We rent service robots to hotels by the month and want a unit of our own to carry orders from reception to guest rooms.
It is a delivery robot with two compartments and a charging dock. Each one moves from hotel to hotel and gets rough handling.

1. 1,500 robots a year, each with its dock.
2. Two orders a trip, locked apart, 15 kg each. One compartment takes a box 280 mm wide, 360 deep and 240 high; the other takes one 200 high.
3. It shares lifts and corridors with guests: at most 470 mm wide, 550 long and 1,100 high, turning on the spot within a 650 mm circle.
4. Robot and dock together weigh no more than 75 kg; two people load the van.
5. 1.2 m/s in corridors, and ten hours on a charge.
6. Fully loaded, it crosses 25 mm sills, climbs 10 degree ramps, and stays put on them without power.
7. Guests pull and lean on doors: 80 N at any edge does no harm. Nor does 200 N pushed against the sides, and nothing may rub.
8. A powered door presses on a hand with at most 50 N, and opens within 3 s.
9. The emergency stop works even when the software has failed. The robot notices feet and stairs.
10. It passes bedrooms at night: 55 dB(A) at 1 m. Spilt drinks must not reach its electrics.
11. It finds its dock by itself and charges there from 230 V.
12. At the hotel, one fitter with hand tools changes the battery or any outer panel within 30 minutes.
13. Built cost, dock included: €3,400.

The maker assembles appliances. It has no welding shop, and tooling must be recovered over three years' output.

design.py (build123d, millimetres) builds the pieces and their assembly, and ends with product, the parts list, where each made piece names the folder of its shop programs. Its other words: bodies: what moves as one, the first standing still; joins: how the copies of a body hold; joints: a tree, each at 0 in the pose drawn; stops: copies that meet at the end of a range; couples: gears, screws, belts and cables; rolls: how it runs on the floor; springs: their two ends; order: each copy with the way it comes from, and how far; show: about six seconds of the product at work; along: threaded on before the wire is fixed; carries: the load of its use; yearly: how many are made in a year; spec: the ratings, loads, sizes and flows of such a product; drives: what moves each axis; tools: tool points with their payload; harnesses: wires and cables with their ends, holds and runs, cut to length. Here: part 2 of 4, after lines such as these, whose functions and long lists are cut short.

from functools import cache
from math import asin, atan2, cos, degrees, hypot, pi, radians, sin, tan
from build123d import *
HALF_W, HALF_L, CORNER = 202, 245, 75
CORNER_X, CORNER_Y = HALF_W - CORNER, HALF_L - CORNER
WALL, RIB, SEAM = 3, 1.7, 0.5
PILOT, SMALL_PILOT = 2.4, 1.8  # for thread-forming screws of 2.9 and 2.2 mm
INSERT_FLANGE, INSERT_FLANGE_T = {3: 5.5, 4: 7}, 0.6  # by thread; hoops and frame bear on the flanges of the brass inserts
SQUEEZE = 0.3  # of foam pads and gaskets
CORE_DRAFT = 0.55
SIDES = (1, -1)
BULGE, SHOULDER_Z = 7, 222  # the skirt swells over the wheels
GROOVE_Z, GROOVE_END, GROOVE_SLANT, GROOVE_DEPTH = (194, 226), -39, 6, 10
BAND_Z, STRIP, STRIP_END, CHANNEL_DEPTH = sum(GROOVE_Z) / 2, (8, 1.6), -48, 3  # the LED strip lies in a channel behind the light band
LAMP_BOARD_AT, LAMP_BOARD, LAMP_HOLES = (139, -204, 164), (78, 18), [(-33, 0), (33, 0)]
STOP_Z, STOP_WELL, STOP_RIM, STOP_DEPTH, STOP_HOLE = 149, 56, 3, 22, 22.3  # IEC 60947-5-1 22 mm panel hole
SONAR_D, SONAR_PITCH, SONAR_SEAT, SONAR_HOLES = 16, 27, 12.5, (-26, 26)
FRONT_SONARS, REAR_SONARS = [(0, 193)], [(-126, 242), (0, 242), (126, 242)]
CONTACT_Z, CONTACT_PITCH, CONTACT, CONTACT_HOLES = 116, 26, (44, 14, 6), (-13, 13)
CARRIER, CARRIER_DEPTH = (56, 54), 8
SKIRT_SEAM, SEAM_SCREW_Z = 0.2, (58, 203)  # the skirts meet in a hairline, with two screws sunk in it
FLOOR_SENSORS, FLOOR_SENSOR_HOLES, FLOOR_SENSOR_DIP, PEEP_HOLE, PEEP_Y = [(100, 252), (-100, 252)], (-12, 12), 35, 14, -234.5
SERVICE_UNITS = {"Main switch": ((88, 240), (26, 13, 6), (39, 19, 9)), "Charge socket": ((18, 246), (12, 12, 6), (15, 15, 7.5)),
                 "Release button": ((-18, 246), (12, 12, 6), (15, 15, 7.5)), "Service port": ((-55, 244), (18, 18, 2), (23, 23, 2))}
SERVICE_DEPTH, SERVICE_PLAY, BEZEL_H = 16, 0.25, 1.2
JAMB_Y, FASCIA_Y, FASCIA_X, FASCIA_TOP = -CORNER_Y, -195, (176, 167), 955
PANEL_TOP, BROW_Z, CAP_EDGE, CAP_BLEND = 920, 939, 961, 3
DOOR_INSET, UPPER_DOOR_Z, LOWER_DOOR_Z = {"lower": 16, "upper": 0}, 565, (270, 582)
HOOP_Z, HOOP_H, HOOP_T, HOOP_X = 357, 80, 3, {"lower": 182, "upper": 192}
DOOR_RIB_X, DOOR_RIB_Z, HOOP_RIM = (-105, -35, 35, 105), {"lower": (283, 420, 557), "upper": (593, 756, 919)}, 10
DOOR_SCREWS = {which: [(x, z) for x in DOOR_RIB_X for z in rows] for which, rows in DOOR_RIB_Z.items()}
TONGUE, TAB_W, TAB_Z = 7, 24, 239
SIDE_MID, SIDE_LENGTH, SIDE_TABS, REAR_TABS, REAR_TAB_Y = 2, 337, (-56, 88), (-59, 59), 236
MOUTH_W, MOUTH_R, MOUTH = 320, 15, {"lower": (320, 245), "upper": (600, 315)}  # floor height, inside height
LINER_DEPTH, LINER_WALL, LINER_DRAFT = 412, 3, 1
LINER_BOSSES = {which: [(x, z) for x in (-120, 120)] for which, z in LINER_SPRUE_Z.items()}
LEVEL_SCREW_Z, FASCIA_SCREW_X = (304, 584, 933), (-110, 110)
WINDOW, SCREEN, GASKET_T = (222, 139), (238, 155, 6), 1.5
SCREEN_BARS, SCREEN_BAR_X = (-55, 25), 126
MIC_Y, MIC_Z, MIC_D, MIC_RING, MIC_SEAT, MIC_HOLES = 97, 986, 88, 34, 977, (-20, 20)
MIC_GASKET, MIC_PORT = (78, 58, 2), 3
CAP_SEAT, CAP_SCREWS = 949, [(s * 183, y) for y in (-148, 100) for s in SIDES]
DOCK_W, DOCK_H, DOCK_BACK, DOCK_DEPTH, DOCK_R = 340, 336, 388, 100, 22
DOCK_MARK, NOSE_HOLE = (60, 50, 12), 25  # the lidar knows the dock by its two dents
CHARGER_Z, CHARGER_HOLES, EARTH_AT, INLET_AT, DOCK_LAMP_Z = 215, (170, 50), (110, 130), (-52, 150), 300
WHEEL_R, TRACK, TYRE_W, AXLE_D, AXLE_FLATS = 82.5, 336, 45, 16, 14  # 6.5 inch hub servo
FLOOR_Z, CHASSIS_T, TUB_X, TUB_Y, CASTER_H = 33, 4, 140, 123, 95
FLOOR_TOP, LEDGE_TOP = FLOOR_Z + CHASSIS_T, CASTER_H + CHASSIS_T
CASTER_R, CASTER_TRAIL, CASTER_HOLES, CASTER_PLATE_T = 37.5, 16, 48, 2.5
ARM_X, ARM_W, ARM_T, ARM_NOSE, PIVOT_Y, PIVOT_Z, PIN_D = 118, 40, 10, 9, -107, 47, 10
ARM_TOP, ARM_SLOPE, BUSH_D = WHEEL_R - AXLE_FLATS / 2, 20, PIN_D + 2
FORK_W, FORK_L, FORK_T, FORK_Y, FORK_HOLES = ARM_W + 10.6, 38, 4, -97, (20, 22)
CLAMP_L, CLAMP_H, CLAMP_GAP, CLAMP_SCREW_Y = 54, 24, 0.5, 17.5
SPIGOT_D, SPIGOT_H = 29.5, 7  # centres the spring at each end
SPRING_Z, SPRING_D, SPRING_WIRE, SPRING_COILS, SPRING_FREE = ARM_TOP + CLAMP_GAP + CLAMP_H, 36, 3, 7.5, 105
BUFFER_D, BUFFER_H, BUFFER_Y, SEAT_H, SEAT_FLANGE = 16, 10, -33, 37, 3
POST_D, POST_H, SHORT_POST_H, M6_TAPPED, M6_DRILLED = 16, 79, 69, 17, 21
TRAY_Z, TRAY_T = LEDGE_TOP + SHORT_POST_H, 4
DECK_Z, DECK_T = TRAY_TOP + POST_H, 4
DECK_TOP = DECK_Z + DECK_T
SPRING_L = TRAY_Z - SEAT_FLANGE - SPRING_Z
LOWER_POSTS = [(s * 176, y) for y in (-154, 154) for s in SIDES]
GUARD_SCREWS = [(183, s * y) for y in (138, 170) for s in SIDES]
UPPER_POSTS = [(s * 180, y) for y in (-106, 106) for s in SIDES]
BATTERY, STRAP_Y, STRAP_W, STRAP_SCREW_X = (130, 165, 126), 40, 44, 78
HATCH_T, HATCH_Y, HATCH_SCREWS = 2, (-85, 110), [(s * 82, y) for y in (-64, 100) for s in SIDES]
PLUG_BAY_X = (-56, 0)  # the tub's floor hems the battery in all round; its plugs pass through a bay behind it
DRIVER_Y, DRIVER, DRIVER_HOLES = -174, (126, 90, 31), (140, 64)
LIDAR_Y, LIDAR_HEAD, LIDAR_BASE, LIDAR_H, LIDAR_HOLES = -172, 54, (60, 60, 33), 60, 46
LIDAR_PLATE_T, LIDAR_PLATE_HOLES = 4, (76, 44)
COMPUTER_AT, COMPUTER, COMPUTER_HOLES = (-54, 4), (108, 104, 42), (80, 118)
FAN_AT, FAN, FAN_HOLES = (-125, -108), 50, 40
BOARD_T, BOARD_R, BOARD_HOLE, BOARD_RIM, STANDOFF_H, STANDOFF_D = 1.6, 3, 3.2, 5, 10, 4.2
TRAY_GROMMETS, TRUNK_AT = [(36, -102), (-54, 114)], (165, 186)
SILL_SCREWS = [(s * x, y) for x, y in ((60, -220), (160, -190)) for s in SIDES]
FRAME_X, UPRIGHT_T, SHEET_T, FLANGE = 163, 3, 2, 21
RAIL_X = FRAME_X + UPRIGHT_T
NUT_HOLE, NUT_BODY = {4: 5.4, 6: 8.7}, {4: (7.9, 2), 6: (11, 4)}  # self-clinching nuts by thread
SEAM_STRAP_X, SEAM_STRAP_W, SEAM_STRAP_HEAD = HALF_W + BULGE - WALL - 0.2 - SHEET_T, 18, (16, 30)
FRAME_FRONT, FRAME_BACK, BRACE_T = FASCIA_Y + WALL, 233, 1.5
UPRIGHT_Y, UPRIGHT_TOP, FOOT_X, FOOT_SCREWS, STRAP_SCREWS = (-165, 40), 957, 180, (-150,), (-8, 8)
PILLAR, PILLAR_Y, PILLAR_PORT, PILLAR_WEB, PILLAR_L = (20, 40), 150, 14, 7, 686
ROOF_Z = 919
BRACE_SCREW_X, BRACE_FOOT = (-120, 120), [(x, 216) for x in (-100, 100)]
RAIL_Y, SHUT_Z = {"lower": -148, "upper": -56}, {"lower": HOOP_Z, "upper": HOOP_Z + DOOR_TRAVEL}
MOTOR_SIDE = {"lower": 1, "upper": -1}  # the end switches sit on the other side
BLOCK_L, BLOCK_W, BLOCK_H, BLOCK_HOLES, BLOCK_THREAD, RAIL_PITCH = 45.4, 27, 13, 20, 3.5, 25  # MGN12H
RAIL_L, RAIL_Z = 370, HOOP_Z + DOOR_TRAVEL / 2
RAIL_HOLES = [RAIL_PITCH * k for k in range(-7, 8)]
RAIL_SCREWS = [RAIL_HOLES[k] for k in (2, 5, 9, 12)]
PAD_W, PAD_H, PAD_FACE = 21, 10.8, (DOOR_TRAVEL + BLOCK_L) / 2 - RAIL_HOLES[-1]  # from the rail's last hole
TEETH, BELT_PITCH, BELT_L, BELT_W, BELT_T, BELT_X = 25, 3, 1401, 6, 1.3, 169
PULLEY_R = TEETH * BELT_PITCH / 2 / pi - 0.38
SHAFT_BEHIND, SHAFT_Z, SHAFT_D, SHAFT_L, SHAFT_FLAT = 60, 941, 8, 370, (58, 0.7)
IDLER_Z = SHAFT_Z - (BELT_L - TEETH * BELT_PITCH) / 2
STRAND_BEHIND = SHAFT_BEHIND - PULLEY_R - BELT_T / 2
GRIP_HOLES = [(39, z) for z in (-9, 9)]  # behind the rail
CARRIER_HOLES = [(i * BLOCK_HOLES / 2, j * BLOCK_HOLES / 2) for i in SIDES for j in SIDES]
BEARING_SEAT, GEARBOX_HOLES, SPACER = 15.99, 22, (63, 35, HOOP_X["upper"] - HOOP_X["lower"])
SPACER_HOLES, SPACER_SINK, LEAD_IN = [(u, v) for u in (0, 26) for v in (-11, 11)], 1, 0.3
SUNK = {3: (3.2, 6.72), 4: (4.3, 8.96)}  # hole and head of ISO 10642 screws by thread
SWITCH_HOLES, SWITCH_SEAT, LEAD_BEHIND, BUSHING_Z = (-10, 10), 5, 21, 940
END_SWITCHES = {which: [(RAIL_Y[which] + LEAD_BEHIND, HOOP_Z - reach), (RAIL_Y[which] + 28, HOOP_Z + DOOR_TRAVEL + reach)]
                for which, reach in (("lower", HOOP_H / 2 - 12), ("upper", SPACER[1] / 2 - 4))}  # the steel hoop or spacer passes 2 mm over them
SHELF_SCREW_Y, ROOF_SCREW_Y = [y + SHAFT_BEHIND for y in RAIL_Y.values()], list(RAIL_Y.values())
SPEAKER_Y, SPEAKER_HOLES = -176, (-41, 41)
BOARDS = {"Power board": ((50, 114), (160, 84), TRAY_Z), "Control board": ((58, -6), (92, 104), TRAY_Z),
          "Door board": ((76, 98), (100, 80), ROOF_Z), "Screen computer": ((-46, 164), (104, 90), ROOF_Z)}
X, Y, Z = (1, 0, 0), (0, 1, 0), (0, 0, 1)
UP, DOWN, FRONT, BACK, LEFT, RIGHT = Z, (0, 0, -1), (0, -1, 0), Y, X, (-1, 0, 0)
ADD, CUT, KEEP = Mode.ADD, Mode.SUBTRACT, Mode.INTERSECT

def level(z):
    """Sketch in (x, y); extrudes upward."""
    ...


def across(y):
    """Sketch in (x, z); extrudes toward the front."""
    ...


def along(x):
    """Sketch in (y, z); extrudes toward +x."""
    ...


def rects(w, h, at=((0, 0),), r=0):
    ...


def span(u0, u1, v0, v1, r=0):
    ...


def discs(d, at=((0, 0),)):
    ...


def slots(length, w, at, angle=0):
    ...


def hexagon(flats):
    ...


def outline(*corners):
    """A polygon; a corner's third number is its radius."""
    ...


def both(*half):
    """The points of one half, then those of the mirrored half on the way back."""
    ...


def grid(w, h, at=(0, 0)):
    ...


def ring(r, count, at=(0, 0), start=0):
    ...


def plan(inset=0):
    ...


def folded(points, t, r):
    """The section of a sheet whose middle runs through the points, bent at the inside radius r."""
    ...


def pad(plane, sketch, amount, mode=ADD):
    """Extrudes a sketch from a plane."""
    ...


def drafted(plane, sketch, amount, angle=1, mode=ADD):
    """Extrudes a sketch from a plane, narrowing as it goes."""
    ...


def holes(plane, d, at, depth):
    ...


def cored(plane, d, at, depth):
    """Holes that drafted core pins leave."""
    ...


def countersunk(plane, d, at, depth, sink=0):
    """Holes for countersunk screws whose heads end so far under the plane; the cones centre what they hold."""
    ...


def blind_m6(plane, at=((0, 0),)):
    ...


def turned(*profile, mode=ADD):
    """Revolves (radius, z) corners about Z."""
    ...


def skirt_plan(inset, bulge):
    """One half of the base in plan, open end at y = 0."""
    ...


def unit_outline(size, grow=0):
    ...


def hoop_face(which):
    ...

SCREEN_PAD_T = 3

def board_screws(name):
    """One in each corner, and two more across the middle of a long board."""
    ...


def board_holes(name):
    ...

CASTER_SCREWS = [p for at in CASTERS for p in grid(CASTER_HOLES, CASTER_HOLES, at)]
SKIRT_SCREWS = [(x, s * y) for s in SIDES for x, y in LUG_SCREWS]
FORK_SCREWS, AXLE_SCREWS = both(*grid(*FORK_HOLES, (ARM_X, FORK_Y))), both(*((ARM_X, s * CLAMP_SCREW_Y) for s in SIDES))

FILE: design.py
def make_chassis():
    """A tub for battery and swing arms, with a ledge over each pair of casters."""
    low, high, ledge = FLOOR_Z + CHASSIS_T / 2, CASTER_H + CHASSIS_T / 2, TUB_Y + 9
    leg = FORK_W / 2 - FORK_T
    with BuildPart() as tub:
        pad(level(CASTER_H), plan(12), CHASSIS_T)
        pad(level(CASTER_H), span(-250, 250, -ledge, ledge), CHASSIS_T, CUT)
        pad(along(-TUB_X), folded(both((ledge, high), (TUB_Y, high), (TUB_Y, low)), CHASSIS_T, 5), 2 * TUB_X)
        pad(level(CASTER_H), rects(72, 66, [(0, HALF_L)], 6), CHASSIS_T, CUT)  # clear of the charging terminals
        pad(level(0), rects(2 * FORK_T + 1, 2 * FORK_L + 6, both(*((ARM_X + s * leg, FORK_Y - FORK_L / 2) for s in SIDES)), 2), PIVOT_Z, CUT)  # for the forks' legs
        pad(level(0), rects(BATTERY[0] + 8, -2 * HATCH_Y[0], r=4), 50, CUT)
        pad(level(0), span(*PLUG_BAY_X, 0, HATCH_Y[1], 4), 50, CUT)
        pad(level(0), rects(2 * STRAP_SCREW_X + 20, STRAP_W + 6, [(0, STRAP_Y)], 4), 50, CUT)
        holes(level(0), NUT_HOLE[6], CASTER_SCREWS, 100)
        holes(level(0), 14, AXLE_SCREWS, 100)  # for the heads at full drop, and for the key to change a wheel
        holes(level(0), 6, both((ARM_X, BUFFER_Y)), 100)
        holes(level(0), 6.6, LOWER_POSTS, 100)
        holes(level(0), 4, HATCH_SCREWS + FORK_SCREWS + both(*GUARD_SCREWS) + grid(*DRIVER_HOLES, (0, DRIVER_Y)), 100)
        holes(level(0), 3, SKIRT_SCREWS, 100)
    return tub.part


def make_pivot_fork():
    """Lies under the tub's floor and reaches up through it, which sets the pivot low."""
    x, top = (FORK_W - FORK_T) / 2, PIVOT_Z + 13
    with BuildPart() as fork:
        pad(across(FORK_Y + FORK_L / 2), folded(both((x, top), (x, FLOOR_Z - FORK_T / 2)), FORK_T, FORK_T), FORK_L)
        fillet(fork.edges().filter_by(Axis.X).group_by(Axis.Z)[-1], 8)
        holes(along(-30), PIN_D, [(PIVOT_Y, PIVOT_Z)], 60)
        for s in SIDES:
            drafted(along(s * FORK_W / 2), discs(PIN_D + 2 * LEAD_IN, [(PIVOT_Y, PIVOT_Z)]), -s * 2 * LEAD_IN, 45, CUT)
        countersunk(-level(FLOOR_Z - FORK_T), 4, grid(*FORK_HOLES, (0, -FORK_Y)), FORK_T)
    return fork.part


def arm_side_view():
    """The underside rises from the round nose at ARM_SLOPE."""
    nose, tail, under, slope = PIVOT_Y - ARM_NOSE, CLAMP_L / 2, ARM_TOP - ARM_T, radians(ARM_SLOPE)
    low = PIVOT_Z - ARM_NOSE * (1 + sin(slope)) / cos(slope)
    return outline((nose, low, ARM_NOSE), (nose + (under - low) / tan(slope), under, 24), (tail, under, 4), (tail, ARM_TOP, 2), (-56, ARM_TOP, 20), (nose, PIVOT_Z + 8, 8))


def make_swing_arm():
    """Cranked down to a low pivot far ahead, so that only 0.44 of the wheel's pull or braking force adds to or comes off its load."""
    side = along(-ARM_W / 2)
    with BuildPart() as arm:
        pad(side, arm_side_view(), ARM_W)
        holes(side, BUSH_D, [(PIVOT_Y, PIVOT_Z)], ARM_W)
        chamfer(arm.edges(Select.LAST).filter_by(GeomType.CIRCLE), 0.8)
        holes(level(ARM_TOP), 6.6, [(0, s * CLAMP_SCREW_Y) for s in SIDES], -ARM_T)
    return arm.part


def make_axle_clamp():
    """Presses the axle's flats onto the swing arm, and centres the spring."""
    with BuildPart() as clamp:
        pad(level(0), rects(ARM_W, CLAMP_L, r=5), CLAMP_H)
        pad(level(CLAMP_H), discs(SPIGOT_D), SPIGOT_H)
        chamfer(clamp.edges().group_by(Axis.Z)[-1], 0.5)
        pad(level(0), rects(ARM_W, AXLE_D + 0.2), AXLE_FLATS - CLAMP_GAP, CUT)
        blind_m6(level(0), [(0, s * CLAMP_SCREW_Y) for s in SIDES])
    return clamp.part


PIN_PLAY, PIN_HEAD, PIN_L, CLIP_Z, CLIP_GROOVE = 0.05, (14, 3), 55, FORK_W + 0.5, (8, 1.05)


def make_pivot_pin():
    r = (PIN_D - PIN_PLAY) / 2
    with BuildPart() as pin:
        turned((0, -PIN_HEAD[1]), (PIN_HEAD[0] / 2, -PIN_HEAD[1]), (PIN_HEAD[0] / 2, 0), (r, 0), (r, PIN_L - 0.8), (r - 0.8, PIN_L), (0, PIN_L))
        revolve(Plane.XZ * span(CLIP_GROOVE[0] / 2, PIN_D, CLIP_Z, CLIP_Z + CLIP_GROOVE[1]), Axis.Z, mode=CUT)  # DIN 6799 groove
    return pin.part


def make_spring():
    with BuildPart() as spring:
        pad(level(0), discs(SPRING_D), SPRING_L)
        holes(level(0), SPRING_D - 2 * SPRING_WIRE, [(0, 0)], SPRING_L)
    return spring.part


SEAT_PROFILE = [(BUFFER_D / 2, SEAT_H), (SPIGOT_D / 2, SEAT_FLANGE + SPIGOT_H), (SPIGOT_D / 2, SEAT_FLANGE), (20, SEAT_FLANGE), (20, 0)]


def make_spring_seat():
    """Hangs under the tray: it centres the spring and carries the bump buffer."""
    with BuildPart() as seat:
        turned((0, 0), (0, SEAT_H), *SEAT_PROFILE)
        blind_m6(level(0))
        blind_m6(-level(SEAT_H))
    return seat.part


def post(high):
    with BuildPart() as bar:
        pad(level(0), discs(POST_D), high)
        chamfer(bar.edges().filter_by(GeomType.CIRCLE), 0.5)
        blind_m6(level(0))
        blind_m6(-level(high))
    return bar.part


def make_post():
    return post(POST_H)


def make_short_post():
    return post(SHORT_POST_H)


def make_battery_hatch():
    """The battery stands on it, and comes out downward with it."""
    with BuildPart() as hatch:
        pad(level(0), span(-91, 91, HATCH_Y[0] - 5, HATCH_Y[1] + 5, 10), HATCH_T)
        holes(level(0), 4.8, HATCH_SCREWS + both((STRAP_SCREW_X, STRAP_Y)), HATCH_T)
    return hatch.part


BATTERY_PAD_T = 3
STRAP_H = BATTERY[2] + (1 - SQUEEZE) * BATTERY_PAD_T


def make_battery_strap():
    x, top = BATTERY[0] / 2 + SHEET_T, STRAP_H + SHEET_T / 2
    with BuildPart() as strap:
        pad(across(STRAP_W / 2), folded(both((STRAP_SCREW_X + 8, SHEET_T / 2), (x, SHEET_T / 2), (x, top)), SHEET_T, SHEET_T), STRAP_W)
        holes(level(0), NUT_HOLE[4], both((STRAP_SCREW_X, 0)), SHEET_T)
    return strap.part


def make_battery_pad():
    with BuildPart() as foam:
        pad(level(0), rects(BATTERY[0] - 10, STRAP_W - 2, r=2), BATTERY_PAD_T)
    return foam.part


def make_tray():
    """Carries lidar, computer and boards, and takes the thrust of the springs."""
    with BuildPart() as tray:
        pad(level(0), outline(*both((48, -208, 8), (48, -162, 8), (190, -162, 12), (190, -64, 8), (TUB_X, -64, 8), (TUB_X, 64, 8), (190, 64, 8), (190, 162, 12))), TRAY_T)
        holes(level(0), 6.6, LOWER_POSTS + UPPER_POSTS + both((ARM_X, 0)), TRAY_T)
        holes(level(0), 4, grid(*LIDAR_PLATE_HOLES, (0, LIDAR_Y)) + grid(*COMPUTER_HOLES, COMPUTER_AT) + grid(FAN_HOLES, FAN_HOLES, FAN_AT), TRAY_T)
        holes(level(0), 9, grid(LIDAR_HOLES, LIDAR_HOLES, (0, LIDAR_Y)), TRAY_T)
        holes(level(0), STANDOFF_D, board_holes("Power board") + board_holes("Control board"), TRAY_T)
        holes(level(0), FAN - 5, [FAN_AT], TRAY_T)
        holes(level(0), 24, TRAY_GROMMETS, TRAY_T)
    return tray.part


def make_lidar_plate():
    with BuildPart() as plate:
        pad(level(0), rects(90, 62, r=5), LIDAR_PLATE_T)
        holes(level(0), 4.5, grid(*LIDAR_PLATE_HOLES), LIDAR_PLATE_T)
        holes(level(0), 3.4, grid(LIDAR_HOLES, LIDAR_HOLES), LIDAR_PLATE_T)
    return plate.part


PILLAR_SCREWS = both(*((FRAME_X + PILLAR[0] / 2, PILLAR_Y + s * PILLAR_PORT) for s in SIDES))


def make_deck():
    """The tower's foot, and a closed steel lid over battery and boards against drips and fire; its down-turned tabs take the screws of the panels."""
    mid, side, back = DECK_Z + DECK_T / 2, HALF_W - 2 * WALL - DECK_T / 2, REAR_TAB_Y - DECK_T / 2
    with BuildPart() as deck:
        pad(level(DECK_Z), rects(2 * side - 3 * DECK_T - 1, 2 * back - 3 * DECK_T - 1, r=60), DECK_T)
        for s in SIDES:
            for y in SIDE_TABS:
                pad(across(SIDE_MID + s * y + TAB_W / 2), folded([(s * 170, mid), (s * side, mid), (s * side, TAB_Z - 7)], DECK_T, DECK_T), TAB_W)
                holes(along(0), 4, [(SIDE_MID + s * y, TAB_Z)], s * HALF_W)
        for x in REAR_TABS:
            pad(along(x - TAB_W / 2), folded([(200, mid), (back, mid), (back, TAB_Z - 7)], DECK_T, DECK_T), TAB_W)
        holes(level(DECK_Z), 6.6, UPPER_POSTS, DECK_T)
        holes(level(DECK_Z), 5.5, PILLAR_SCREWS, DECK_T)
        holes(level(DECK_Z), 4.5, both(*((FOOT_X, y) for y in STRAP_SCREWS)), DECK_T)
        holes(level(DECK_Z), 4, both(*((FOOT_X, y) for y in FOOT_SCREWS)) + BRACE_FOOT, DECK_T)
        holes(level(DECK_Z), 3.6, SILL_SCREWS, DECK_T)
        holes(level(DECK_Z), 24, both(TRUNK_AT), DECK_T)
        holes(across(REAR_TAB_Y), 4, [(x, TAB_Z) for x in REAR_TABS], DECK_T)
    return deck.part


def make_wheel_guard():
    """Bridges the wheel from ledge to ledge, so that a kick can't press the skirt onto it."""
    outer = SEAM_STRAP_X - 0.2
    half = [(outer, 30), (outer - 1.6, 92), (197, 178, 4), (176, 178, 4), (176, 130, 6), (194.5, 88, 20), (194.5, 40), (196, 25)]
    with BuildPart() as guard:
        pad(level(LEDGE_TOP), outline(*half, *((x, -y, *r) for x, y, *r in reversed(half))), CHASSIS_T)
        holes(level(LEDGE_TOP), POST_D + 2, LOWER_POSTS, CHASSIS_T)
        holes(level(LEDGE_TOP), 4.5, GUARD_SCREWS, CHASSIS_T)
    return guard.part


def make_seam_strap():
    """Hangs from the deck outside the wheel, and takes the two screws in the seam of the skirts."""
    x, top = SEAM_STRAP_X + SHEET_T / 2, DECK_Z - SHEET_T / 2
    with BuildPart() as strap:
        pad(across(SEAM_STRAP_W / 2), folded([(x, SEAM_SCREW_Z[0] - 12), (x, SHOULDER_Z), (x - 4, top), (FOOT_X, top)], SHEET_T, SHEET_T), SEAM_STRAP_W)
        pad(level(DECK_Z), rects(*SEAM_STRAP_HEAD, [(FOOT_X, 0)], 2), -SHEET_T)
        holes(along(x - 2), NUT_HOLE[4], [(0, z) for z in SEAM_SCREW_Z], 4)
        holes(level(DECK_Z), NUT_HOLE[4], [(FOOT_X, y) for y in STRAP_SCREWS], -SHEET_T)
    return strap.part


# ---------------------------------------------------------------- tower frame and door drives
def upright(side):
    """Carries both rails, the bearings of both cross shafts and the idlers of one side."""
    (front, back), mid, t = UPRIGHT_Y, FRAME_X + UPRIGHT_T / 2, UPRIGHT_T
    face, tab_y = along(side * mid - t / 2), CAP_SCREWS[0][1]
    bent = lambda *points: folded([(side * u, v) for u, v in points], t, t)
    with BuildPart() as plate:
        pad(face, outline((front, DECK_TOP + 2 * t), (back - 2 * t, DECK_TOP + 2 * t), (back - 2 * t, UPRIGHT_TOP, 5), (tab_y + 14, UPRIGHT_TOP, 5),
                          (tab_y + 14, CAP_SEAT - 2 * t), (front, CAP_SEAT - 2 * t)), t)
        pad(across(back - 14), bent((mid, DECK_TOP + 20), (mid, DECK_TOP + t / 2), (FOOT_X + 10, DECK_TOP + t / 2)), back - 14 - front)
        pad(across(tab_y + 10), bent((mid, CAP_SEAT - 20), (mid, CAP_SEAT - t / 2), (192, CAP_SEAT - t / 2)), tab_y + 10 - front)
        pad(level(DECK_TOP + 12), bent((mid, back - 20), (mid, back - t / 2), (HALF_W - 2 * WALL - 0.2, back - t / 2)), PANEL_TOP + TONGUE - DECK_TOP - 12)
        holes(level(DECK_TOP), 4.5, [(side * FOOT_X, y) for y in FOOT_SCREWS + STRAP_SCREWS], t)
        holes(level(DECK_TOP), 6.6, UPPER_POSTS, t)
        holes(level(CAP_SEAT), 5, [(side * CAP_SCREWS[0][0], tab_y)], -t)
        holes(face, 4.5, [(y, z) for y in SHELF_SCREW_Y for z in LEVEL_SCREW_Z[:2]] + [(y, LEVEL_SCREW_Z[2]) for y in ROOF_SCREW_Y], t)
        for which, y in RAIL_Y.items():
            shaft = (y + SHAFT_BEHIND, SHAFT_Z)
            holes(face, 3, [(y, RAIL_Z + z) for z in (*RAIL_SCREWS, RAIL_HOLES[0], RAIL_HOLES[-1])], t)
            holes(face, BEARING_SEAT, [shaft], t)  # 16 N7 seat of an F688 bearing
            drafted(along(side * RAIL_X), discs(BEARING_SEAT + 2 * LEAD_IN, [shaft]), -side * 2 * LEAD_IN, 45, CUT)
            pad(face, slots(12, 5.4, [(shaft[0], IDLER_Z)], 90), t, CUT)  # the idler slides down to tension the belt
            pad(face, rects(36, 220, [(shaft[0] - 3, z) for z in (445, 780)], 10), t, CUT)
            if side == MOTOR_SIDE[which]:
                holes(face, 3.6, grid(GEARBOX_HOLES, GEARBOX_HOLES, shaft), t)
            else:
                holes(face, 3, [(u, v + z) for u, v in END_SWITCHES[which] for z in SWITCH_HOLES], t)
                holes(face, 13, [(y + 28, BUSHING_Z)], t)
    return plate.part


def make_left_upright():
    return upright(1)


def make_right_upright():
    return upright(-1)


def pillar_section():
    with BuildSketch() as section:
        RectangleRounded(*PILLAR, 1.5)
        with GridLocations(0, (PILLAR[1] - 5 + PILLAR_WEB) / 2, 1, 2):
            RectangleRounded(PILLAR[0] - 5, (PILLAR[1] - 5 - PILLAR_WEB) / 2, 1, mode=CUT)
        with Locations((0, PILLAR_PORT + 1), (0, -PILLAR_PORT - 1)):
            RectangleRounded(9, 10, 3)
        with Locations((0, PILLAR_PORT), (0, -PILLAR_PORT)):
            Circle(2.1, mode=CUT)
    return section.sketch


def make_rear_pillar():
    """An aluminium extrusion with two screw ports, and a web for the cross screws."""
    with BuildPart() as pillar:
        pad(level(0), pillar_section(), PILLAR_L)
        holes(level(0), 5, [(0, s * PILLAR_PORT) for s in SIDES], 15)
        holes(along(-15), 4.5, [(0, z - DECK_TOP) for z in LEVEL_SCREW_Z], 30)
    return pillar.part


def pan(z, way, side_flanges, front_flanges):
    """A level of the tower whose sheet's middle lies at z, with its flanges turned up (1) or down (-1)."""
    t, edge = SHEET_T, z + way * (FLANGE - SHEET_T / 2)
    x, front, back = FRAME_X - t / 2, FRAME_FRONT + t / 2, FRAME_BACK - t / 2
    pad(level(z - t / 2), outline(*both((x - 1.5 * t, front + 1.5 * t), (x - 1.5 * t, 172), (136, 186, 8), (136, back - 1.5 * t))), t)
    for s in SIDES:
        for y0, y1 in side_flanges:
            pad(across(y1), folded([(s * 140, z), (s * x, z), (s * x, edge)], t, t), y1 - y0)
    for x0, x1 in front_flanges:
        pad(along(x0), folded([(front + 20, z), (front, z), (front, edge)], t, t), x1 - x0)
    pad(along(-136), folded([(back - 20, z), (back, z), (back, edge)], t, t), 272)


def pan_holes(z, side_y):
    for s in SIDES:
        holes(along(s * FRAME_X), NUT_HOLE[4], [(y, z) for y in (*side_y, PILLAR_Y)], -s * SHEET_T)
    holes(across(FRAME_FRONT), NUT_HOLE[4], [(x, z) for x in FASCIA_SCREW_X], -SHEET_T)
    holes(across(FRAME_BACK), NUT_HOLE[4], [(x, z) for x in BRACE_SCREW_X], SHEET_T)


SHELF_TOPS = [floor - LINER_WALL for floor, _ in MOUTH.values()]
LINER_SCREWS = [(x, floor + z) for which, (floor, _) in MOUTH.items() for x, z in LINER_BOSSES[which]]


def make_shelf():
    with BuildPart() as shelf:
        pan(-SHEET_T / 2, -1, [(-180, 168)], [(-150, 150)])
        pan_holes(LEVEL_SCREW_Z[0] - SHELF_TOPS[0], SHELF_SCREW_Y)
        pad(level(0), rects(60, 64, [(x, y) for x in (-86, 0, 86) for y in (-121, -27, 67)] + [(0, 161)], 12), -SHEET_T, CUT)  # the notched rear corners stay whole
    return shelf.part


def make_top_plate():
    z, x, tab_y = ROOF_Z + SHEET_T / 2, FRAME_X - SHEET_T / 2, CAP_SCREWS[-1][1]
    with BuildPart() as roof:
        pan(z, 1, [*((y - 11, y + 11) for y in ROOF_SCREW_Y), (PILLAR_Y - 18, PILLAR_Y + 18)], [(x0 - 15, x0 + 15) for x0 in FASCIA_SCREW_X])
        for s in SIDES:
            pad(across(tab_y + 12), folded([(s * 140, z), (s * x, z), (s * x, CAP_SEAT - SHEET_T / 2), (s * 192, CAP_SEAT - SHEET_T / 2)], SHEET_T, SHEET_T), 24)
        pan_holes(LEVEL_SCREW_Z[2], ROOF_SCREW_Y)
        holes(level(CAP_SEAT), 5, CAP_SCREWS[2:], -SHEET_T)
        holes(level(ROOF_Z), STANDOFF_D, board_holes("Door board") + board_holes("Screen computer"), SHEET_T)
        holes(level(ROOF_Z), 2, [(u, SPEAKER_Y) for u in SPEAKER_HOLES], SHEET_T)
    return roof.part


def make_rear_brace():
    """A truss behind the liners that keeps the tower square."""
    y, z = FRAME_BACK + BRACE_T / 2, DECK_TOP + BRACE_T / 2
    with BuildPart() as brace:
        pad(along(-134), folded([(BRACE_FOOT[0][1] - 10, z), (y, z), (y, LEVEL_SCREW_Z[2] + 8)], BRACE_T, BRACE_T), 268)
        for low, high in zip(LEVEL_SCREW_Z, LEVEL_SCREW_Z[1:]):
            low, high = low + 22, high - 22
            pad(across(FRAME_BACK), outline((-92, low, 8), (92, low, 8), (0, high - 24, 8)), -BRACE_T, CUT)
            for s in SIDES:
                pad(across(FRAME_BACK), outline((s * 108, low + 24, 8), (s * 108, high, 8), (s * 16, high, 8)), -BRACE_T, CUT)
        holes(across(FRAME_BACK), 5, [(x, v) for x in BRACE_SCREW_X for v in LEVEL_SCREW_Z], -BRACE_T)
        holes(across(FRAME_BACK), 3.6, LINER_SCREWS, -BRACE_T)
        holes(level(DECK_TOP), 5, BRACE_FOOT, BRACE_T)
    return brace.part


def hoop_band(which, radius, foot, top):
    """A band inside a door; its legs reach through the jambs to carriages and belts."""
    x, rail = HOOP_X[which] - HOOP_T / 2, RAIL_Y[which]
    pad(level(foot), folded(both((x, rail + 46), (x, hoop_face(which) + HOOP_T / 2)), HOOP_T, radius), top - foot)
    holes(along(-200), 3.6, [(rail + y, z) for y, z in GRIP_HOLES], 400)
    d, pattern = (3, CARRIER_HOLES) if which == "lower" else (4, SPACER_HOLES)
    for s in SIDES:
        countersunk(Plane((s * HOOP_X[which], rail, 0), Y, (s, 0, 0)), d, pattern, HOOP_T)


def hoop_holes(which):
    holes(across(hoop_face(which)), 4, [(x, z - SHUT_Z[which]) for x, z in DOOR_SCREWS[which]], -HOOP_T)


def make_lower_hoop():
    """A finger behind each rib holds the door from edge to edge."""
    low, _, high = (z - SHUT_Z["lower"] for z in DOOR_RIB_Z["lower"])
    with BuildPart() as hoop:
        hoop_band("lower", 52, -HOOP_H / 2, HOOP_H / 2)
        for root, tip in ((HOOP_H / 2, high + HOOP_RIM), (-HOOP_H / 2, low - HOOP_RIM)):
            finger = outline(*both((21.5, 0), (21.5, root), (13, root, 8), (13, tip, 8)))
            for x in DOOR_RIB_X:
                pad(across(hoop_face("lower")), Pos(x, 0) * finger, -HOOP_T)
        hoop_holes("lower")
    return hoop.part


def make_upper_hoop():
    """A closed frame behind the whole door, whose top edge guests pull and lean on."""
    low, middle, high = (z - SHUT_Z["upper"] for z in DOOR_RIB_Z["upper"])
    face, edge, foot, top = across(hoop_face("upper")), DOOR_RIB_X[-1] - HOOP_RIM, low - HOOP_RIM, high + HOOP_RIM
    with BuildPart() as hoop:
        hoop_band("upper", 55, foot, PANEL_TOP - SHUT_Z["upper"] - 6)
        pad(face, span(-CORNER_X, CORNER_X, middle, top, 8), -HOOP_T)
        for z0, z1, r in ((HOOP_H / 2, top + 20, 14), (foot - 20, -HOOP_H / 2, 5)):
            pad(along(-200), span(JAMB_Y - 3, HALF_L, z0, z1, r), 400, CUT)
        for z0, z1 in ((foot + 55, middle - 20), (middle + 20, top - 55)):
            pad(face, span(-edge, edge, z0, z1, 24), -HOOP_T, CUT)
        hoop_holes("upper")
    return hoop.part


def make_hoop_spacer():
    """Screwed to its carriage, it sets the upper hoop outside the lower one."""
    with BuildPart() as bar:
        pad(level(0), span(-SPACER[1] / 2, SPACER[0] - SPACER[1] / 2, -SPACER[1] / 2, SPACER[1] / 2), SPACER[2])
        countersunk(level(SPACER[2]), 3, CARRIER_HOLES, SPACER[2], SPACER_SINK)
        holes(level(0), 4, SPACER_HOLES, SPACER[2])
        holes(level(0), 3.6, GRIP_HOLES, SPACER[2])
    return bar.part


def end_pad_form():
    with BuildPart() as form:
        drafted(level(0), span(-PAD_W / 2, PAD_W / 2, PAD_FACE, RAIL_L / 2 - RAIL_HOLES[-1], 1), PAD_H, CORE_DRAFT)
    return form.part


def make_end_pad():
    """Straddles the rail, pegged in its last hole, and meets the carriage's whole end."""
    with BuildPart() as saddle:
        add(end_pad_form())
        drafted(level(0), rects(12.3, 40), 8, CORE_DRAFT, CUT)
        drafted(level(8), discs(5.9), -4.5)
        cored(level(PAD_H), 3.4, [(0, 0)], -PAD_H)
    return saddle.part


def make_belt_clamp():
    """The belt lies between a plain jaw and one with teeth of its pitch."""
    base, face = level(-WALL), STRAND_BEHIND + BELT_T / 2
    teeth = [p for k in range(-4, 5) for p in ((face + 1.1, BELT_PITCH * k - 0.8), (face, BELT_PITCH * k - 0.4), (face, BELT_PITCH * k + 0.4), (face + 1.1, BELT_PITCH * k + 0.8))]
    with BuildPart() as clamp:
        drafted(level(0), span(35, face + 4.2, -15, 15, 2), -WALL)
        drafted(base, span(face - BELT_T - 2.6, face - BELT_T, -13, 13), -7.5, 0.5)
        pad(base, outline(*teeth, (face + 3.6, 12.8), (face + 3.6, -12.8)), -7.5)
        drafted(base, discs(6.6, GRIP_HOLES), -6)
        cored(level(0), PILOT, GRIP_HOLES, -10)
    return clamp.part


def make_cross_shaft():
    r = SHAFT_D / 2
    with BuildPart() as shaft:
        pad(along(-SHAFT_L / 2), discs(SHAFT_D), SHAFT_L)
        chamfer(shaft.edges().filter_by(GeomType.CIRCLE), 0.4)
        pad(level(r - SHAFT_FLAT[1]), rects(2 * SHAFT_FLAT[0], 10, both((SHAFT_L / 2, 0))), 2, CUT)
    return shaft.part


def make_screen_bar():
    """A channel that presses the screen onto its gasket, and takes a hand that leans on it."""
    web, half = 16, SCREEN_BAR_X - 6
    y = web / 2 + 1.5 * SHEET_T
    with BuildPart() as bar:
        pad(level(0), rects(2 * SCREEN_BAR_X + 12, web, r=4), -SHEET_T)
        pad(along(-half), folded(both((y, -12), (y, -SHEET_T / 2)), SHEET_T, SHEET_T), 2 * half)
        holes(level(0), 3.6, both((SCREEN_BAR_X, 0)), -SHEET_T)
    return bar.part


def make_screen_pad():
    with BuildPart() as foam:
        pad(level(0), rects(220, 10, r=1), SCREEN_PAD_T)
    return foam.part


def make_screen_gasket():
    with BuildPart() as gasket:
        pad(level(0), rects(WINDOW[0] + 10, WINDOW[1] + 10, r=5), -GASKET_T)
        pad(level(0), rects(WINDOW[0] + 0.4, WINDOW[1] + 0.4, r=2), -GASKET_T, CUT)
    return gasket.part


def make_microphone_gasket():
    """Seals each microphone to its hole in the cap, and keeps a spilt drink off the boards."""
    outer, inner, t = MIC_GASKET
    with BuildPart() as gasket:
        pad(level(0), discs(outer), -t)
        holes(level(0), inner, [(0, 0)], -t)
        holes(level(0), MIC_PORT, ring(MIC_RING, 6, start=30), -t)
    return gasket.part

def bare_board(name):
    with BuildPart() as board:
        pad(level(0), rects(*BOARDS[name][1], r=BOARD_R), BOARD_T)
        holes(level(0), BOARD_HOLE, board_screws(name), BOARD_T)
    return board.part


def make_power_board():
    return bare_board("Power board")


def make_control_board():
    return bare_board("Control board")


def make_door_board():
    return bare_board("Door board")


def make_lamp_board():
    with BuildPart() as board:
        pad(level(0), rects(*LAMP_BOARD, r=BOARD_R), BOARD_T)
        holes(level(0), BOARD_HOLE, LAMP_HOLES, BOARD_T)
    return board.part


# ---------------------------------------------------------------- bought units
def make_hub_stator():
    """Axle with its flats, the wound stator and the brake's magnet; z runs outward from the tyre's middle."""
    end = ARM_X - ARM_W / 2 - TRACK / 2
    with BuildPart() as stator:
        pad(level(end), discs(AXLE_D), ARM_W + 2)
        pad(level(end), rects(AXLE_D, AXLE_FLATS), ARM_W + 2, KEEP)
        turned((0, end + ARM_W + 2), (10, end + ARM_W + 2), (10, -15), (54, -15), (54, 2), (16, 2), (16, 3), (48, 3), (48, 15), (10, 15), (10, 21), (0, 21))
    return stator.part


def make_hub_rotor():
    with BuildPart() as rotor:
        turned((10.05, -25), (24, -25), (30, -22), (66, -22), (66, 22), (30, 22), (24, 25), (0, 25), (0, 21.2), (10.05, 21.2), (10.05, 15.1), (20, 15.1), (20, 18),
               (54.6, 18), (54.6, -18), (20, -18), (20, -15.1), (10.05, -15.1))
        pad(level(22), discs(7, ring(60, 6)), 1.5)
    return rotor.part


def make_tyre():
    with BuildPart() as tyre:
        turned((66, -TYRE_W / 2), (WHEEL_R, -TYRE_W / 2, 8), (WHEEL_R, TYRE_W / 2, 8), (66, TYRE_W / 2))
        revolve(Plane.XZ * rects(4, 2, [(WHEEL_R, z) for z in (-7, 7)]), Axis.Z, mode=CUT)
    return tyre.part


RACE_Z = CASTER_H - 9


def make_caster_plate():
    with BuildPart() as plate:
        pad(level(CASTER_H), rects(62, 62, r=7), -CASTER_PLATE_T)
        turned(*((r, RACE_Z + z) for r, z in ((0, 7), (18, 7), (18, 0), (5, 0), (5, -4), (8, -4), (8, -6), (0, -6))))
        holes(level(CASTER_H), 6.6, grid(CASTER_HOLES, CASTER_HOLES), -CASTER_PLATE_T)
    return plate.part


def make_caster_swivel():
    with BuildPart() as swivel:
        pad(along(-4.5), outline((-15, RACE_Z - 8), (CASTER_TRAIL - 10, CASTER_R - 9, 6), (CASTER_TRAIL + 11, CASTER_R - 9, 6), (15, RACE_Z - 8)), 9)
        turned(*((r, RACE_Z + z) for r, z in ((0, -9), (17, -9), (17, -0.05), (5.05, -0.05), (5.05, -3.95), (8.1, -3.95), (8.1, -6.5), (0, -6.5))))
        holes(along(-5), 8.1, [(CASTER_TRAIL, CASTER_R)], 10)
    return swivel.part


def make_caster_wheel():
    with BuildPart() as wheel:
        half = [(0, 18), (9, 18), (11, 14), (CASTER_R - 9.5, 14), (CASTER_R - 7.5, 18), (CASTER_R, 18, 3), (CASTER_R, 4.7, 3), (4, 4.7)]
        turned(*half, *((p[0], -p[1], *p[2:]) for p in reversed(half)))
    return wheel.part


def make_pivot_bush():
    with BuildPart() as bush:
        turned((PIN_D / 2, -8), (PIN_D / 2 + 1, -8), (PIN_D / 2 + 1, 0), (9, 0), (9, 1), (PIN_D / 2, 1))
    return bush.part


def make_buffer():
    with BuildPart() as buffer:
        turned((0, -8), (3, -8), (3, 0), (BUFFER_D / 2, 0), (BUFFER_D / 2, BUFFER_H), (0, BUFFER_H))
    return buffer.part


BATTERY_SOCKET, GAUGE_SOCKET = (-42, 98), (-14, 98)


def make_battery():
    with BuildPart() as pack:
        pad(level(0), rects(*BATTERY[:2], r=5), BATTERY[2])
        fillet(pack.edges().group_by(Axis.Z)[-1], 3)
        pad(across(BATTERY[1] / 2), rects(26, 12, [BATTERY_SOCKET], 2), -1.5)
        pad(across(BATTERY[1] / 2), rects(10, 8, [GAUGE_SOCKET], 1), -1.5)
    return pack.part


def make_servo_driver():
    w, l, h = DRIVER
    with BuildPart() as driver:
        pad(level(0), rects(150, l, r=3), 3)
        pad(level(3), rects(w, l, r=2), h - 3)
        pad(level(h), rects(4, l, [(x, 0) for x in range(-48, 49, 8)]), -4, CUT)
        holes(level(0), 4.5, grid(*DRIVER_HOLES), 3)
    return driver.part


def make_lidar():
    with BuildPart() as lidar:
        pad(level(0), rects(*LIDAR_BASE[:2], r=6), LIDAR_BASE[2])
        pad(level(0), discs(LIDAR_HEAD), LIDAR_H)
        fillet(lidar.edges().group_by(Axis.Z)[-1], 2)
        holes(level(0), 3, grid(LIDAR_HOLES, LIDAR_HOLES), 6)
    return lidar.part


def make_computer():
    w, l, h = COMPUTER
    with BuildPart() as box:
        pad(level(0), rects(w, l + 26, r=4), 3)
        pad(level(3), rects(w, l, r=3), h - 3)
        pad(level(h), rects(4, l, [(x, 0) for x in range(-42, 43, 7)]), -8, CUT)
        holes(level(0), 4.5, grid(*COMPUTER_HOLES), 3)
    return box.part


def make_fan():
    with BuildPart() as fan:
        pad(level(0), rects(FAN, FAN, r=4), 10)
        holes(level(0), FAN - 3, [(0, 0)], 10)
        pad(level(0), discs(22), 10)
        pad(level(0), rects(FAN - 1, 3), 1.5)
        for k in range(7):
            pad(Plane(Rot(0, 0, 360 * k / 7) * along(9).location), outline((-5, 2.5), (-3.5, 2.5), (5, 9.5), (3.5, 9.5)), 13)
        holes(level(0), 4.4, grid(FAN_HOLES, FAN_HOLES), 10)
    return fan.part


def make_rail():
    with BuildPart() as rail:
        pad(level(0), rects(12, RAIL_L), 8)
        pad(level(4.5), rects(2, RAIL_L, both((6, 0))), 2, CUT)
        holes(level(0), 3.5, [(0, z) for z in RAIL_HOLES], 8)
        holes(level(3.5), 6, [(0, z) for z in RAIL_HOLES], 8)
    return rail.part


def make_carriage():
    with BuildPart() as block:
        pad(across(BLOCK_L / 2), outline(*both((BLOCK_W / 2, BLOCK_H), (BLOCK_W / 2, 3), (6.05, 3), (6.05, 4.55), (5.05, 4.55), (5.05, 6.45), (6.05, 6.45), (6.05, 8.5))), BLOCK_L)
        holes(level(BLOCK_H), 3, CARRIER_HOLES, -BLOCK_THREAD)
    return block.part


def make_end_switch():
    """It senses through its top, between the screws."""
    with BuildPart() as switch:
        pad(level(0), rects(10, 28, r=1), 11)
        holes(level(0), 3.4, [(0, z) for z in SWITCH_HOLES], 10)
        holes(level(SWITCH_SEAT), 6.4, [(0, z) for z in SWITCH_HOLES], 6)
    return switch.part


MOTOR_SOCKET = (80, 3, -38)


def make_door_motor():
    """Worm gearbox, motor can and encoder; the mounting face lies at z = 0."""
    with BuildPart() as motor:
        pad(level(-3), span(-18, 30, -18, 18, 5), -30)
        pad(level(0), discs(6.5, grid(GEARBOX_HOLES, GEARBOX_HOLES)), -3)
        pad(along(30), discs(28, [(3, -20)]), 56)
        pad(level(MOTOR_SOCKET[2]), rects(6, 18, [MOTOR_SOCKET[:2]]), 10)
        holes(level(0), 14.1, [(0, 0)], -33)
        holes(level(-12), 28, [(0, 0)], -12)
        holes(level(0), 3, grid(GEARBOX_HOLES, GEARBOX_HOLES), -7)
    return motor.part


def make_door_motor_output():
    with BuildPart() as hub:
        turned((SHAFT_D / 2 + 0.02, -3), (7, -3), (7, -12.1), (13.5, -12.1), (13.5, -23.9), (7, -23.9), (7, -33), (SHAFT_D / 2 + 0.02, -33))
        pad(level(-3), span(-4, 4, -5, SHAFT_FLAT[1] - SHAFT_D / 2 - 0.02), -30)
    return hub.part


def toothed_wheel():
    """Rim and flanges of a pulley whose belt runs from z = 0 up."""
    turned((0, -1.2), (14, -1.2), (14, -0.4), (PULLEY_R, -0.4), (PULLEY_R, BELT_W + 0.4), (14, BELT_W + 0.4), (14, BELT_W + 1.2), (0, BELT_W + 1.2))
    holes(level(-0.4), 1.9, ring(PULLEY_R - 0.3, TEETH), BELT_W + 0.8)


SET_SCREW_AT = 11.2


def make_pulley():
    with BuildPart() as pulley:
        toothed_wheel()
        pad(level(BELT_W + 1.2), discs(18), 8)
        pad(level(-1.9), discs(10.4), 1)
        holes(level(-2), SHAFT_D + 0.02, [(0, 0)], 20)
        holes(along(0), 4, [(0, SET_SCREW_AT)], 10)
    return pulley.part


def make_idler():
    with BuildPart() as idler:
        toothed_wheel()
        holes(level(-2), 10.1, [(0, 0)], 12)
        holes(level(0.9), 13.1, [(0, 0)], 4.2)
    return idler.part


def make_idler_sleeve():
    with BuildPart() as sleeve:
        turned((2.55, RAIL_X - BELT_X), (5, RAIL_X - BELT_X), (5, 1), (6.5, 1), (6.5, 5), (5, 5), (5, 8), (2.55, 8))
    return sleeve.part


def make_belt():
    with BuildPart() as belt:
        for r, mode in ((PULLEY_R + BELT_T, ADD), (PULLEY_R, CUT)):
            pad(level(0), slots(SHAFT_Z - IDLER_Z + 2 * r, 2 * r, [(0, 0)], 90), BELT_W, mode)
    return belt.part


def make_bearing_outer():
    with BuildPart() as outer:
        turned((5.35, -3.9), (8, -3.9), (8, 0), (9, 0), (9, 1.1), (5.35, 1.1), (5.35, -0.35), (6.05, -0.35), (6.05, -2.45), (5.35, -2.45))
    return outer.part


def make_bearing_inner():
    with BuildPart() as inner:
        turned((4, -3.9), (5.3, -3.9), (5.3, -2.4), (6, -2.4), (6, -0.4), (5.3, -0.4), (5.3, 1.1), (4, 1.1))
    return inner.part


def make_screen():
    with BuildPart() as screen:
        pad(level(0), rects(*SCREEN[:2], r=3), -SCREEN[2])
        pad(level(-SCREEN[2]), rects(60, 16, [(-40, 60)], 1), -5)
    return screen.part


# sockets on the screen computer: place, size, height
PC_SOCKETS = {"display": ((6, -41), (24, 6), 3), "mic": ((32, -36), (10, 4.5), 6), "power": ((32, 36), (7.5, 6), 7), "speaker": ((-16, -36), (6, 4.5), 6),
              **{f"rf{k + 1}": ((x, -30), (2.6, 2.6), 1.3) for k, x in enumerate((-40, -33, -26))}, "lan": ((-42, 22), (21, 16), 14)}


def make_screen_computer():
    with BuildPart() as card:
        add(bare_board("Screen computer"))
        pad(level(BOARD_T), rects(40, 40, [(8, 2)]), 10)
        pad(level(BOARD_T + 3), rects(3, 40, [(x, 2) for x in range(-7, 24, 5)]), 8, CUT)
        for at, size, high in PC_SOCKETS.values():
            pad(level(BOARD_T), rects(*size, [at]), high)
    return card.part


MIC_SOCKET = -30


def make_microphone():
    with BuildPart() as array:
        pad(level(0), discs(76), -BOARD_T)
        pad(level(0), discs(6, ring(MIC_RING, 6, start=30)), MIC_Z - WALL - MIC_SEAT - (1 - SQUEEZE) * MIC_GASKET[2])
        pad(level(-BOARD_T), rects(12, 8, [(0, MIC_SOCKET)]), -5)
        holes(level(0), 2.6, [(x, 0) for x in MIC_HOLES], -BOARD_T)
    return array.part


def make_speaker():
    with BuildPart() as box:
        pad(level(0), rects(92, 12, r=4), 3)
        pad(level(0), rects(70, 30, r=2), 22)
        pad(across(-15), slots(56, 16, [(0, 11)]), -1.5, CUT)
        holes(level(0), 2.4, [(x, 0) for x in SPEAKER_HOLES], 3)
    return box.part


def make_aerial():
    with BuildPart() as aerial:
        pad(level(0), rects(44, 10, r=1), 1.6)
    return aerial.part


def make_sonar():
    """Two transducers on a board; z runs outward from the board's face."""
    with BuildPart() as sonar:
        pad(level(0), rects(60, 18, r=2), -BOARD_T)
        pad(level(0), discs(SONAR_D, both((SONAR_PITCH / 2, 0))), SONAR_SEAT - 0.5)
        holes(level(SONAR_SEAT - 1.5), SONAR_D - 3, both((SONAR_PITCH / 2, 0)), 1)
        pad(level(-BOARD_T), rects(10, 4.5), -6)
        holes(level(0), 2.6, [(x, 0) for x in SONAR_HOLES], -BOARD_T)
    return sonar.part


def make_floor_sensor():
    """Its head hangs from the board, with the lens in the slanted face; z runs outward from the board's face."""
    with BuildPart() as sensor:
        pad(level(0), span(-16, 16, -7, 5, 2), -BOARD_T)
        pad(along(-4), outline((-2, 0), (-2, 7), (-12.5, 7), (-18, 7 - 5.5 * tan(radians(FLOOR_SENSOR_DIP))), (-18, 0)), 8)
        holes(level(0), 2.6, [(x, 0) for x in FLOOR_SENSOR_HOLES], -BOARD_T)
    return sensor.part


STOP_STROKE, STOP_BODY = 4, 32


def make_stop_button():
    with BuildPart() as body:
        turned((0, -STOP_BODY), (10, -STOP_BODY), (10, -14), (11, -14), (11, 0), (14, 0), (14, 4), (6.05, 4), (6.05, -1), (7.1, -1), (7.1, -3 - STOP_STROKE), (0, -3 - STOP_STROKE))
    return body.part


def make_stop_mushroom():
    with BuildPart() as knob:
        turned((0, -3), (7, -3), (7, -1), (6, -1), (6, 4.5 + STOP_STROKE), (15, 4.5 + STOP_STROKE), (15, 19, 3), (0, 21))
        holes(level(8), 3, ring(15.8, 12), 14)
    return knob.part


def make_stop_nut():
    with BuildPart() as nut:
        pad(level(0), hexagon(26), 5)
        holes(level(0), 22, [(0, 0)], 5)
    return nut.part


def snap_in(body, bezel):
    """A housing that snaps into a wall from outside, with a barb at each side; the wall's face lies at z = 0."""
    pad(level(0), unit_outline(body), -SERVICE_DEPTH)
    drafted(level(0), unit_outline(bezel), BEZEL_H, 25)
    pad(across(1.5), outline(*both((body[0] / 2 + 0.7, -WALL - 0.2), (body[0] / 2 - 0.5, -WALL - 5))), 3)


ROCKER, ROCKER_SINK = (17, 9), 3  # the main switch's rocker, and the depth of its pocket


def make_main_switch():
    with BuildPart() as switch:
        snap_in(*SERVICE_UNITS["Main switch"][1:])
        pad(level(-ROCKER_SINK), rects(ROCKER[0] + 0.4, ROCKER[1] + 0.1), 2 * ROCKER_SINK, CUT)
    return switch.part


def make_switch_rocker():
    half = ROCKER[0] / 2
    with BuildPart() as rocker:
        pad(across(ROCKER[1] / 2), outline((-half, -ROCKER_SINK), (half, -ROCKER_SINK), (half, BEZEL_H + 2), (0, BEZEL_H + 0.3, 20), (-half, BEZEL_H + 0.3)), ROCKER[1])
    return rocker.part


def make_charge_socket():
    with BuildPart() as socket:
        snap_in(*SERVICE_UNITS["Charge socket"][1:])
        revolve(Plane.XZ * span(1.25, 2.9, BEZEL_H - 9.5, BEZEL_H), Axis.Z, mode=CUT)  # for a 5.5 x 2.5 barrel plug
    return socket.part


def make_release_button():
    with BuildPart() as button:
        snap_in(*SERVICE_UNITS["Release button"][1:])
        pad(level(BEZEL_H), discs(10), 0.8)
    return button.part


def make_service_port():
    with BuildPart() as port:
        snap_in(*SERVICE_UNITS["Service port"][1:])
        pad(level(BEZEL_H), rects(12.5, 5.1), -9, CUT)  # USB type A mouth and tongue
        pad(level(BEZEL_H - 9), rects(11.1, 1.8, [(0, 1)]), 8.4)
    return port.part


def make_led_strip():
    (w, t), depth = STRIP, GROOVE_DEPTH + CHANNEL_DEPTH
    with BuildPart() as strip:
        pad(level(BAND_Z - w / 2), skirt_plan(depth - t, BULGE), w)
        pad(level(BAND_Z - w / 2), skirt_plan(depth, BULGE), w, CUT)
        split(bisect_by=across(STRIP_END))
    return strip.part


def make_dock_lamp():
    with BuildPart() as lamp:
        snap_in((8, 8, 4), (10.4, 10.4, 5.2))
    return lamp.part


def make_charger():
    with BuildPart() as charger:
        pad(level(0), rects(182, 66, r=3), 3)
        pad(level(0), rects(156, 70, r=3), 40)
        holes(level(0), 4.5, grid(*CHARGER_HOLES), 3)
    return charger.part


def make_inlet():
    with BuildPart() as inlet:
        pad(level(0), rects(31, 35, r=2), 2)
        pad(level(0), rects(27, 31, r=1), -20)
        pad(along(-5), outline(*both((16.2, -WALL - 0.1), (15.4, -WALL - 4))), 10)
        pad(level(2), outline(*both((12, -3), (12, 8), (7, 13))), -16, CUT)
    return inlet.part


CONTACT_FACE = HALF_L - CARRIER_DEPTH + 2.5 + CONTACT[2]
NOSE = DOCK_BACK - DOCK_DEPTH - CONTACT_FACE - 8


def make_electrode_block():
    with BuildPart() as block:
        drafted(level(0), rects(60, 60, r=6), NOSE, 2)
        pad(level(0), discs(NOSE_HOLE - 0.4), -8)
        holes(level(0), 4, grid(46, 46), 7)
        poles = [(0, s * CONTACT_PITCH / 2) for s in SIDES]
        pad(level(NOSE), rects(20.1, 6.1, poles), -3, CUT)
        pad(level(NOSE - 3), rects(24.1, 10.1, poles), -2.1, CUT)
    return block.part


def make_electrode():
    with BuildPart() as electrode:
        pad(level(0), rects(30, 10, r=3), 8)
        fillet(electrode.edges().group_by(Axis.Z)[-1], 2)
        pad(level(0), rects(20, 6), -3)
        pad(level(-3), rects(24, 10), -2)
    return electrode.part


def make_spacer(length):
    with BuildPart() as spacer:
        pad(level(0), hexagon(7), length)
        pad(level(0), discs(4), -6)
        holes(level(length), 4, [(0, 0)], -8)
    return spacer.part


def make_brush_strip(length):
    with BuildPart() as strip:
        pad(along(-length / 2), outline(*both((3.5, 0), (3.5, 1), (1.5, 1), (2, DOOR_INSET["lower"] - WALL - 0.5))), length)
    return strip.part


def make_grommet(hole, t):
    r = hole / 2
    with BuildPart() as grommet:
        turned((r - 2, -t - 1.5), (1.12 * r, -t - 1.5), (1.12 * r, -t), (r, -t), (r, 0), (r + 2, 0), (r + 2, 1.5), (r - 2, 1.5))
    return grommet.part


MOUNT_H = 3.5


def make_tie_mount():
    with BuildPart() as mount:
        pad(level(0), rects(12.5, 12.5, r=1.5), 1.2)
        pad(level(0), rects(8, 5), MOUNT_H)
        pad(level(1.2), rects(4, 5), 1.3, CUT)
    return mount.part


# ---------------------------------------------------------------- standard parts
HEADS = {"ISO7380": {3: (5.7, 1.65), 4: (7.6, 2.2), 5: (9.5, 2.75), 6: (10.5, 3.3)}, "ISO4762": {2: (3.8, 2), 3: (5.5, 3), 6: (10, 6)}, "TAPPING": {2.2: (4.2, 1.8), 2.9: (5.5, 2.4)},
         "WAFER": {4: (8, 1.2)}}
WASHER_T, SPRING_WASHER_T = 0.5, 1
KEYS = {2: 1.5, 2.2: 1.4, 2.9: 1.8, 3: 2, 4: 2.5, 5: 3, 6: 4}


@cache
def make_screw(size):
    kind, thread = size.split()
    d, length = map(float, thread.lstrip("M").split("x"))
    r, tip = d / 2, (0.8 * d, 0.4 * d) if kind == "TAPPING" else (0.12 * d, 0.12 * d)
    head, high = HEADS[kind][d] if kind in HEADS else (d, 0)
    crown = {"ISO4026": [], **dict.fromkeys(("ISO4762", "WAFER"), [(head / 2, 0), (head / 2, high)])}.get(kind, [(head / 2, 0), (head / 2, 0.2 * high), (0.42 * head, 0.6 * high), (0.28 * head, high)])
    neck = [(r, 0), *crown] if kind != "ISO10642" else [(r, r - SUNK[d][1] / 2), (SUNK[d][1] / 2, 0)]
    with BuildPart() as screw:
        turned((0, -length), (r - tip[1], -length), (r, tip[0] - length), *neck, (0, high))
        pad(level(high), hexagon(d / 2 if kind == "ISO4026" else KEYS[d]), -max(0.6 * high, 1), CUT)
    return screw.part


def make_insert(d, length):
    with BuildPart() as insert:
        revolve(Plane.XZ * span(d / 2, d / 2 + 0.5, -length, 0), Axis.Z)
    return insert.part


def make_flanged_insert(d, length):
    """The flange's face lies at z = 0; the length counts from under the flange."""
    with BuildPart() as insert:
        add(make_insert(d, length + INSERT_FLANGE_T))
        revolve(Plane.XZ * span(d / 2, INSERT_FLANGE[d] / 2, -INSERT_FLANGE_T, 0), Axis.Z)
    return insert.part


def make_standoff():
    with BuildPart() as standoff:
        revolve(Plane.XZ * span(1.5, STANDOFF_D / 2, 0, STANDOFF_H), Axis.Z)
    return standoff.part


def make_press_nut(d):
    body, high = NUT_BODY[d]
    with BuildPart() as nut:
        turned((d / 2, -0.9), (NUT_HOLE[d] / 2, -0.9), (NUT_HOLE[d] / 2, 0), (body / 2, 0), (body / 2, high), (d / 2, high))
    return nut.part


def make_lock_washer():
    with BuildPart() as washer:
        pad(level(0), discs(8), WASHER_T)
        holes(level(0), 4.3, [(0, 0)], WASHER_T)
        holes(level(0), 1.4, ring(3.9, 8), WASHER_T)
    return washer.part


def make_spring_washer():
    with BuildPart() as washer:
        revolve(Plane.XZ * span(1.55, 2.8, 0, SPRING_WASHER_T), Axis.Z, 350)
    return washer.part


def make_idler_nut():
    with BuildPart() as nut:
        pad(level(0), hexagon(8), 4.7)
        holes(level(0), 5, [(0, 0)], 5)
    return nut.part


def make_e_clip():
    with BuildPart() as clip:
        pad(level(0), discs(16), 1)
        holes(level(0), CLIP_GROOVE[0], [(0, 0)], 1)
        pad(level(0), span(0, 9, -3.4, 3.4), 1, CUT)
    return clip.part


# ---------------------------------------------------------------- where the copies stand
HOME, TURNED, DOCK = Location(), Rot(0, 0, 180), Pos(0, DOCK_BACK, 0)
DOORS = list(RAIL_Y)
GUIDES = [(which, s) for which in DOORS for s in SIDES]


def facing(way, x, y, z, x_dir=None):
    """A place whose z axis points that way."""
    return Plane((x, y, z), x_dir=x_dir or (Y if way[0] else X), z_dir=way).location


def flank(s, x, y, z, x_dir=None):
    """A place on the left (1) or right (-1) that faces outward."""
    return facing((s, 0, 0), s * x, y, z, x_dir)


def on_top(points, z):
    return [Pos(x, y, z) for x, y in points]


def beneath(points, z):
    return [facing(DOWN, x, y, z) for x, y in points]


FLIP = Rot(180, 0, 0)
SONARS = [end * facing(FRONT, x, SONAR_SEAT - HALF_L, z) for end, sonars in ((HOME, FRONT_SONARS), (TURNED, REAR_SONARS)) for x, z in sonars]
FLOOR_EYES = [facing(FRONT, x, SONAR_SEAT - HALF_L, z) for x, z in FLOOR_SENSORS]
MOUTHS = {which: facing(FRONT, 0, FRAME_FRONT, floor + high / 2) for which, (floor, high) in MOUTH.items()}
LAMPS = [end * facing(FRONT, s * LAMP_BOARD_AT[0], *LAMP_BOARD_AT[1:]) for end in (HOME, TURNED) for s in SIDES]
STOP = facing(FRONT, 0, STOP_DEPTH - HALF_L, STOP_Z)
CONTACTS = facing(BACK, 0, HALF_L - CARRIER_DEPTH, CONTACT_Z)
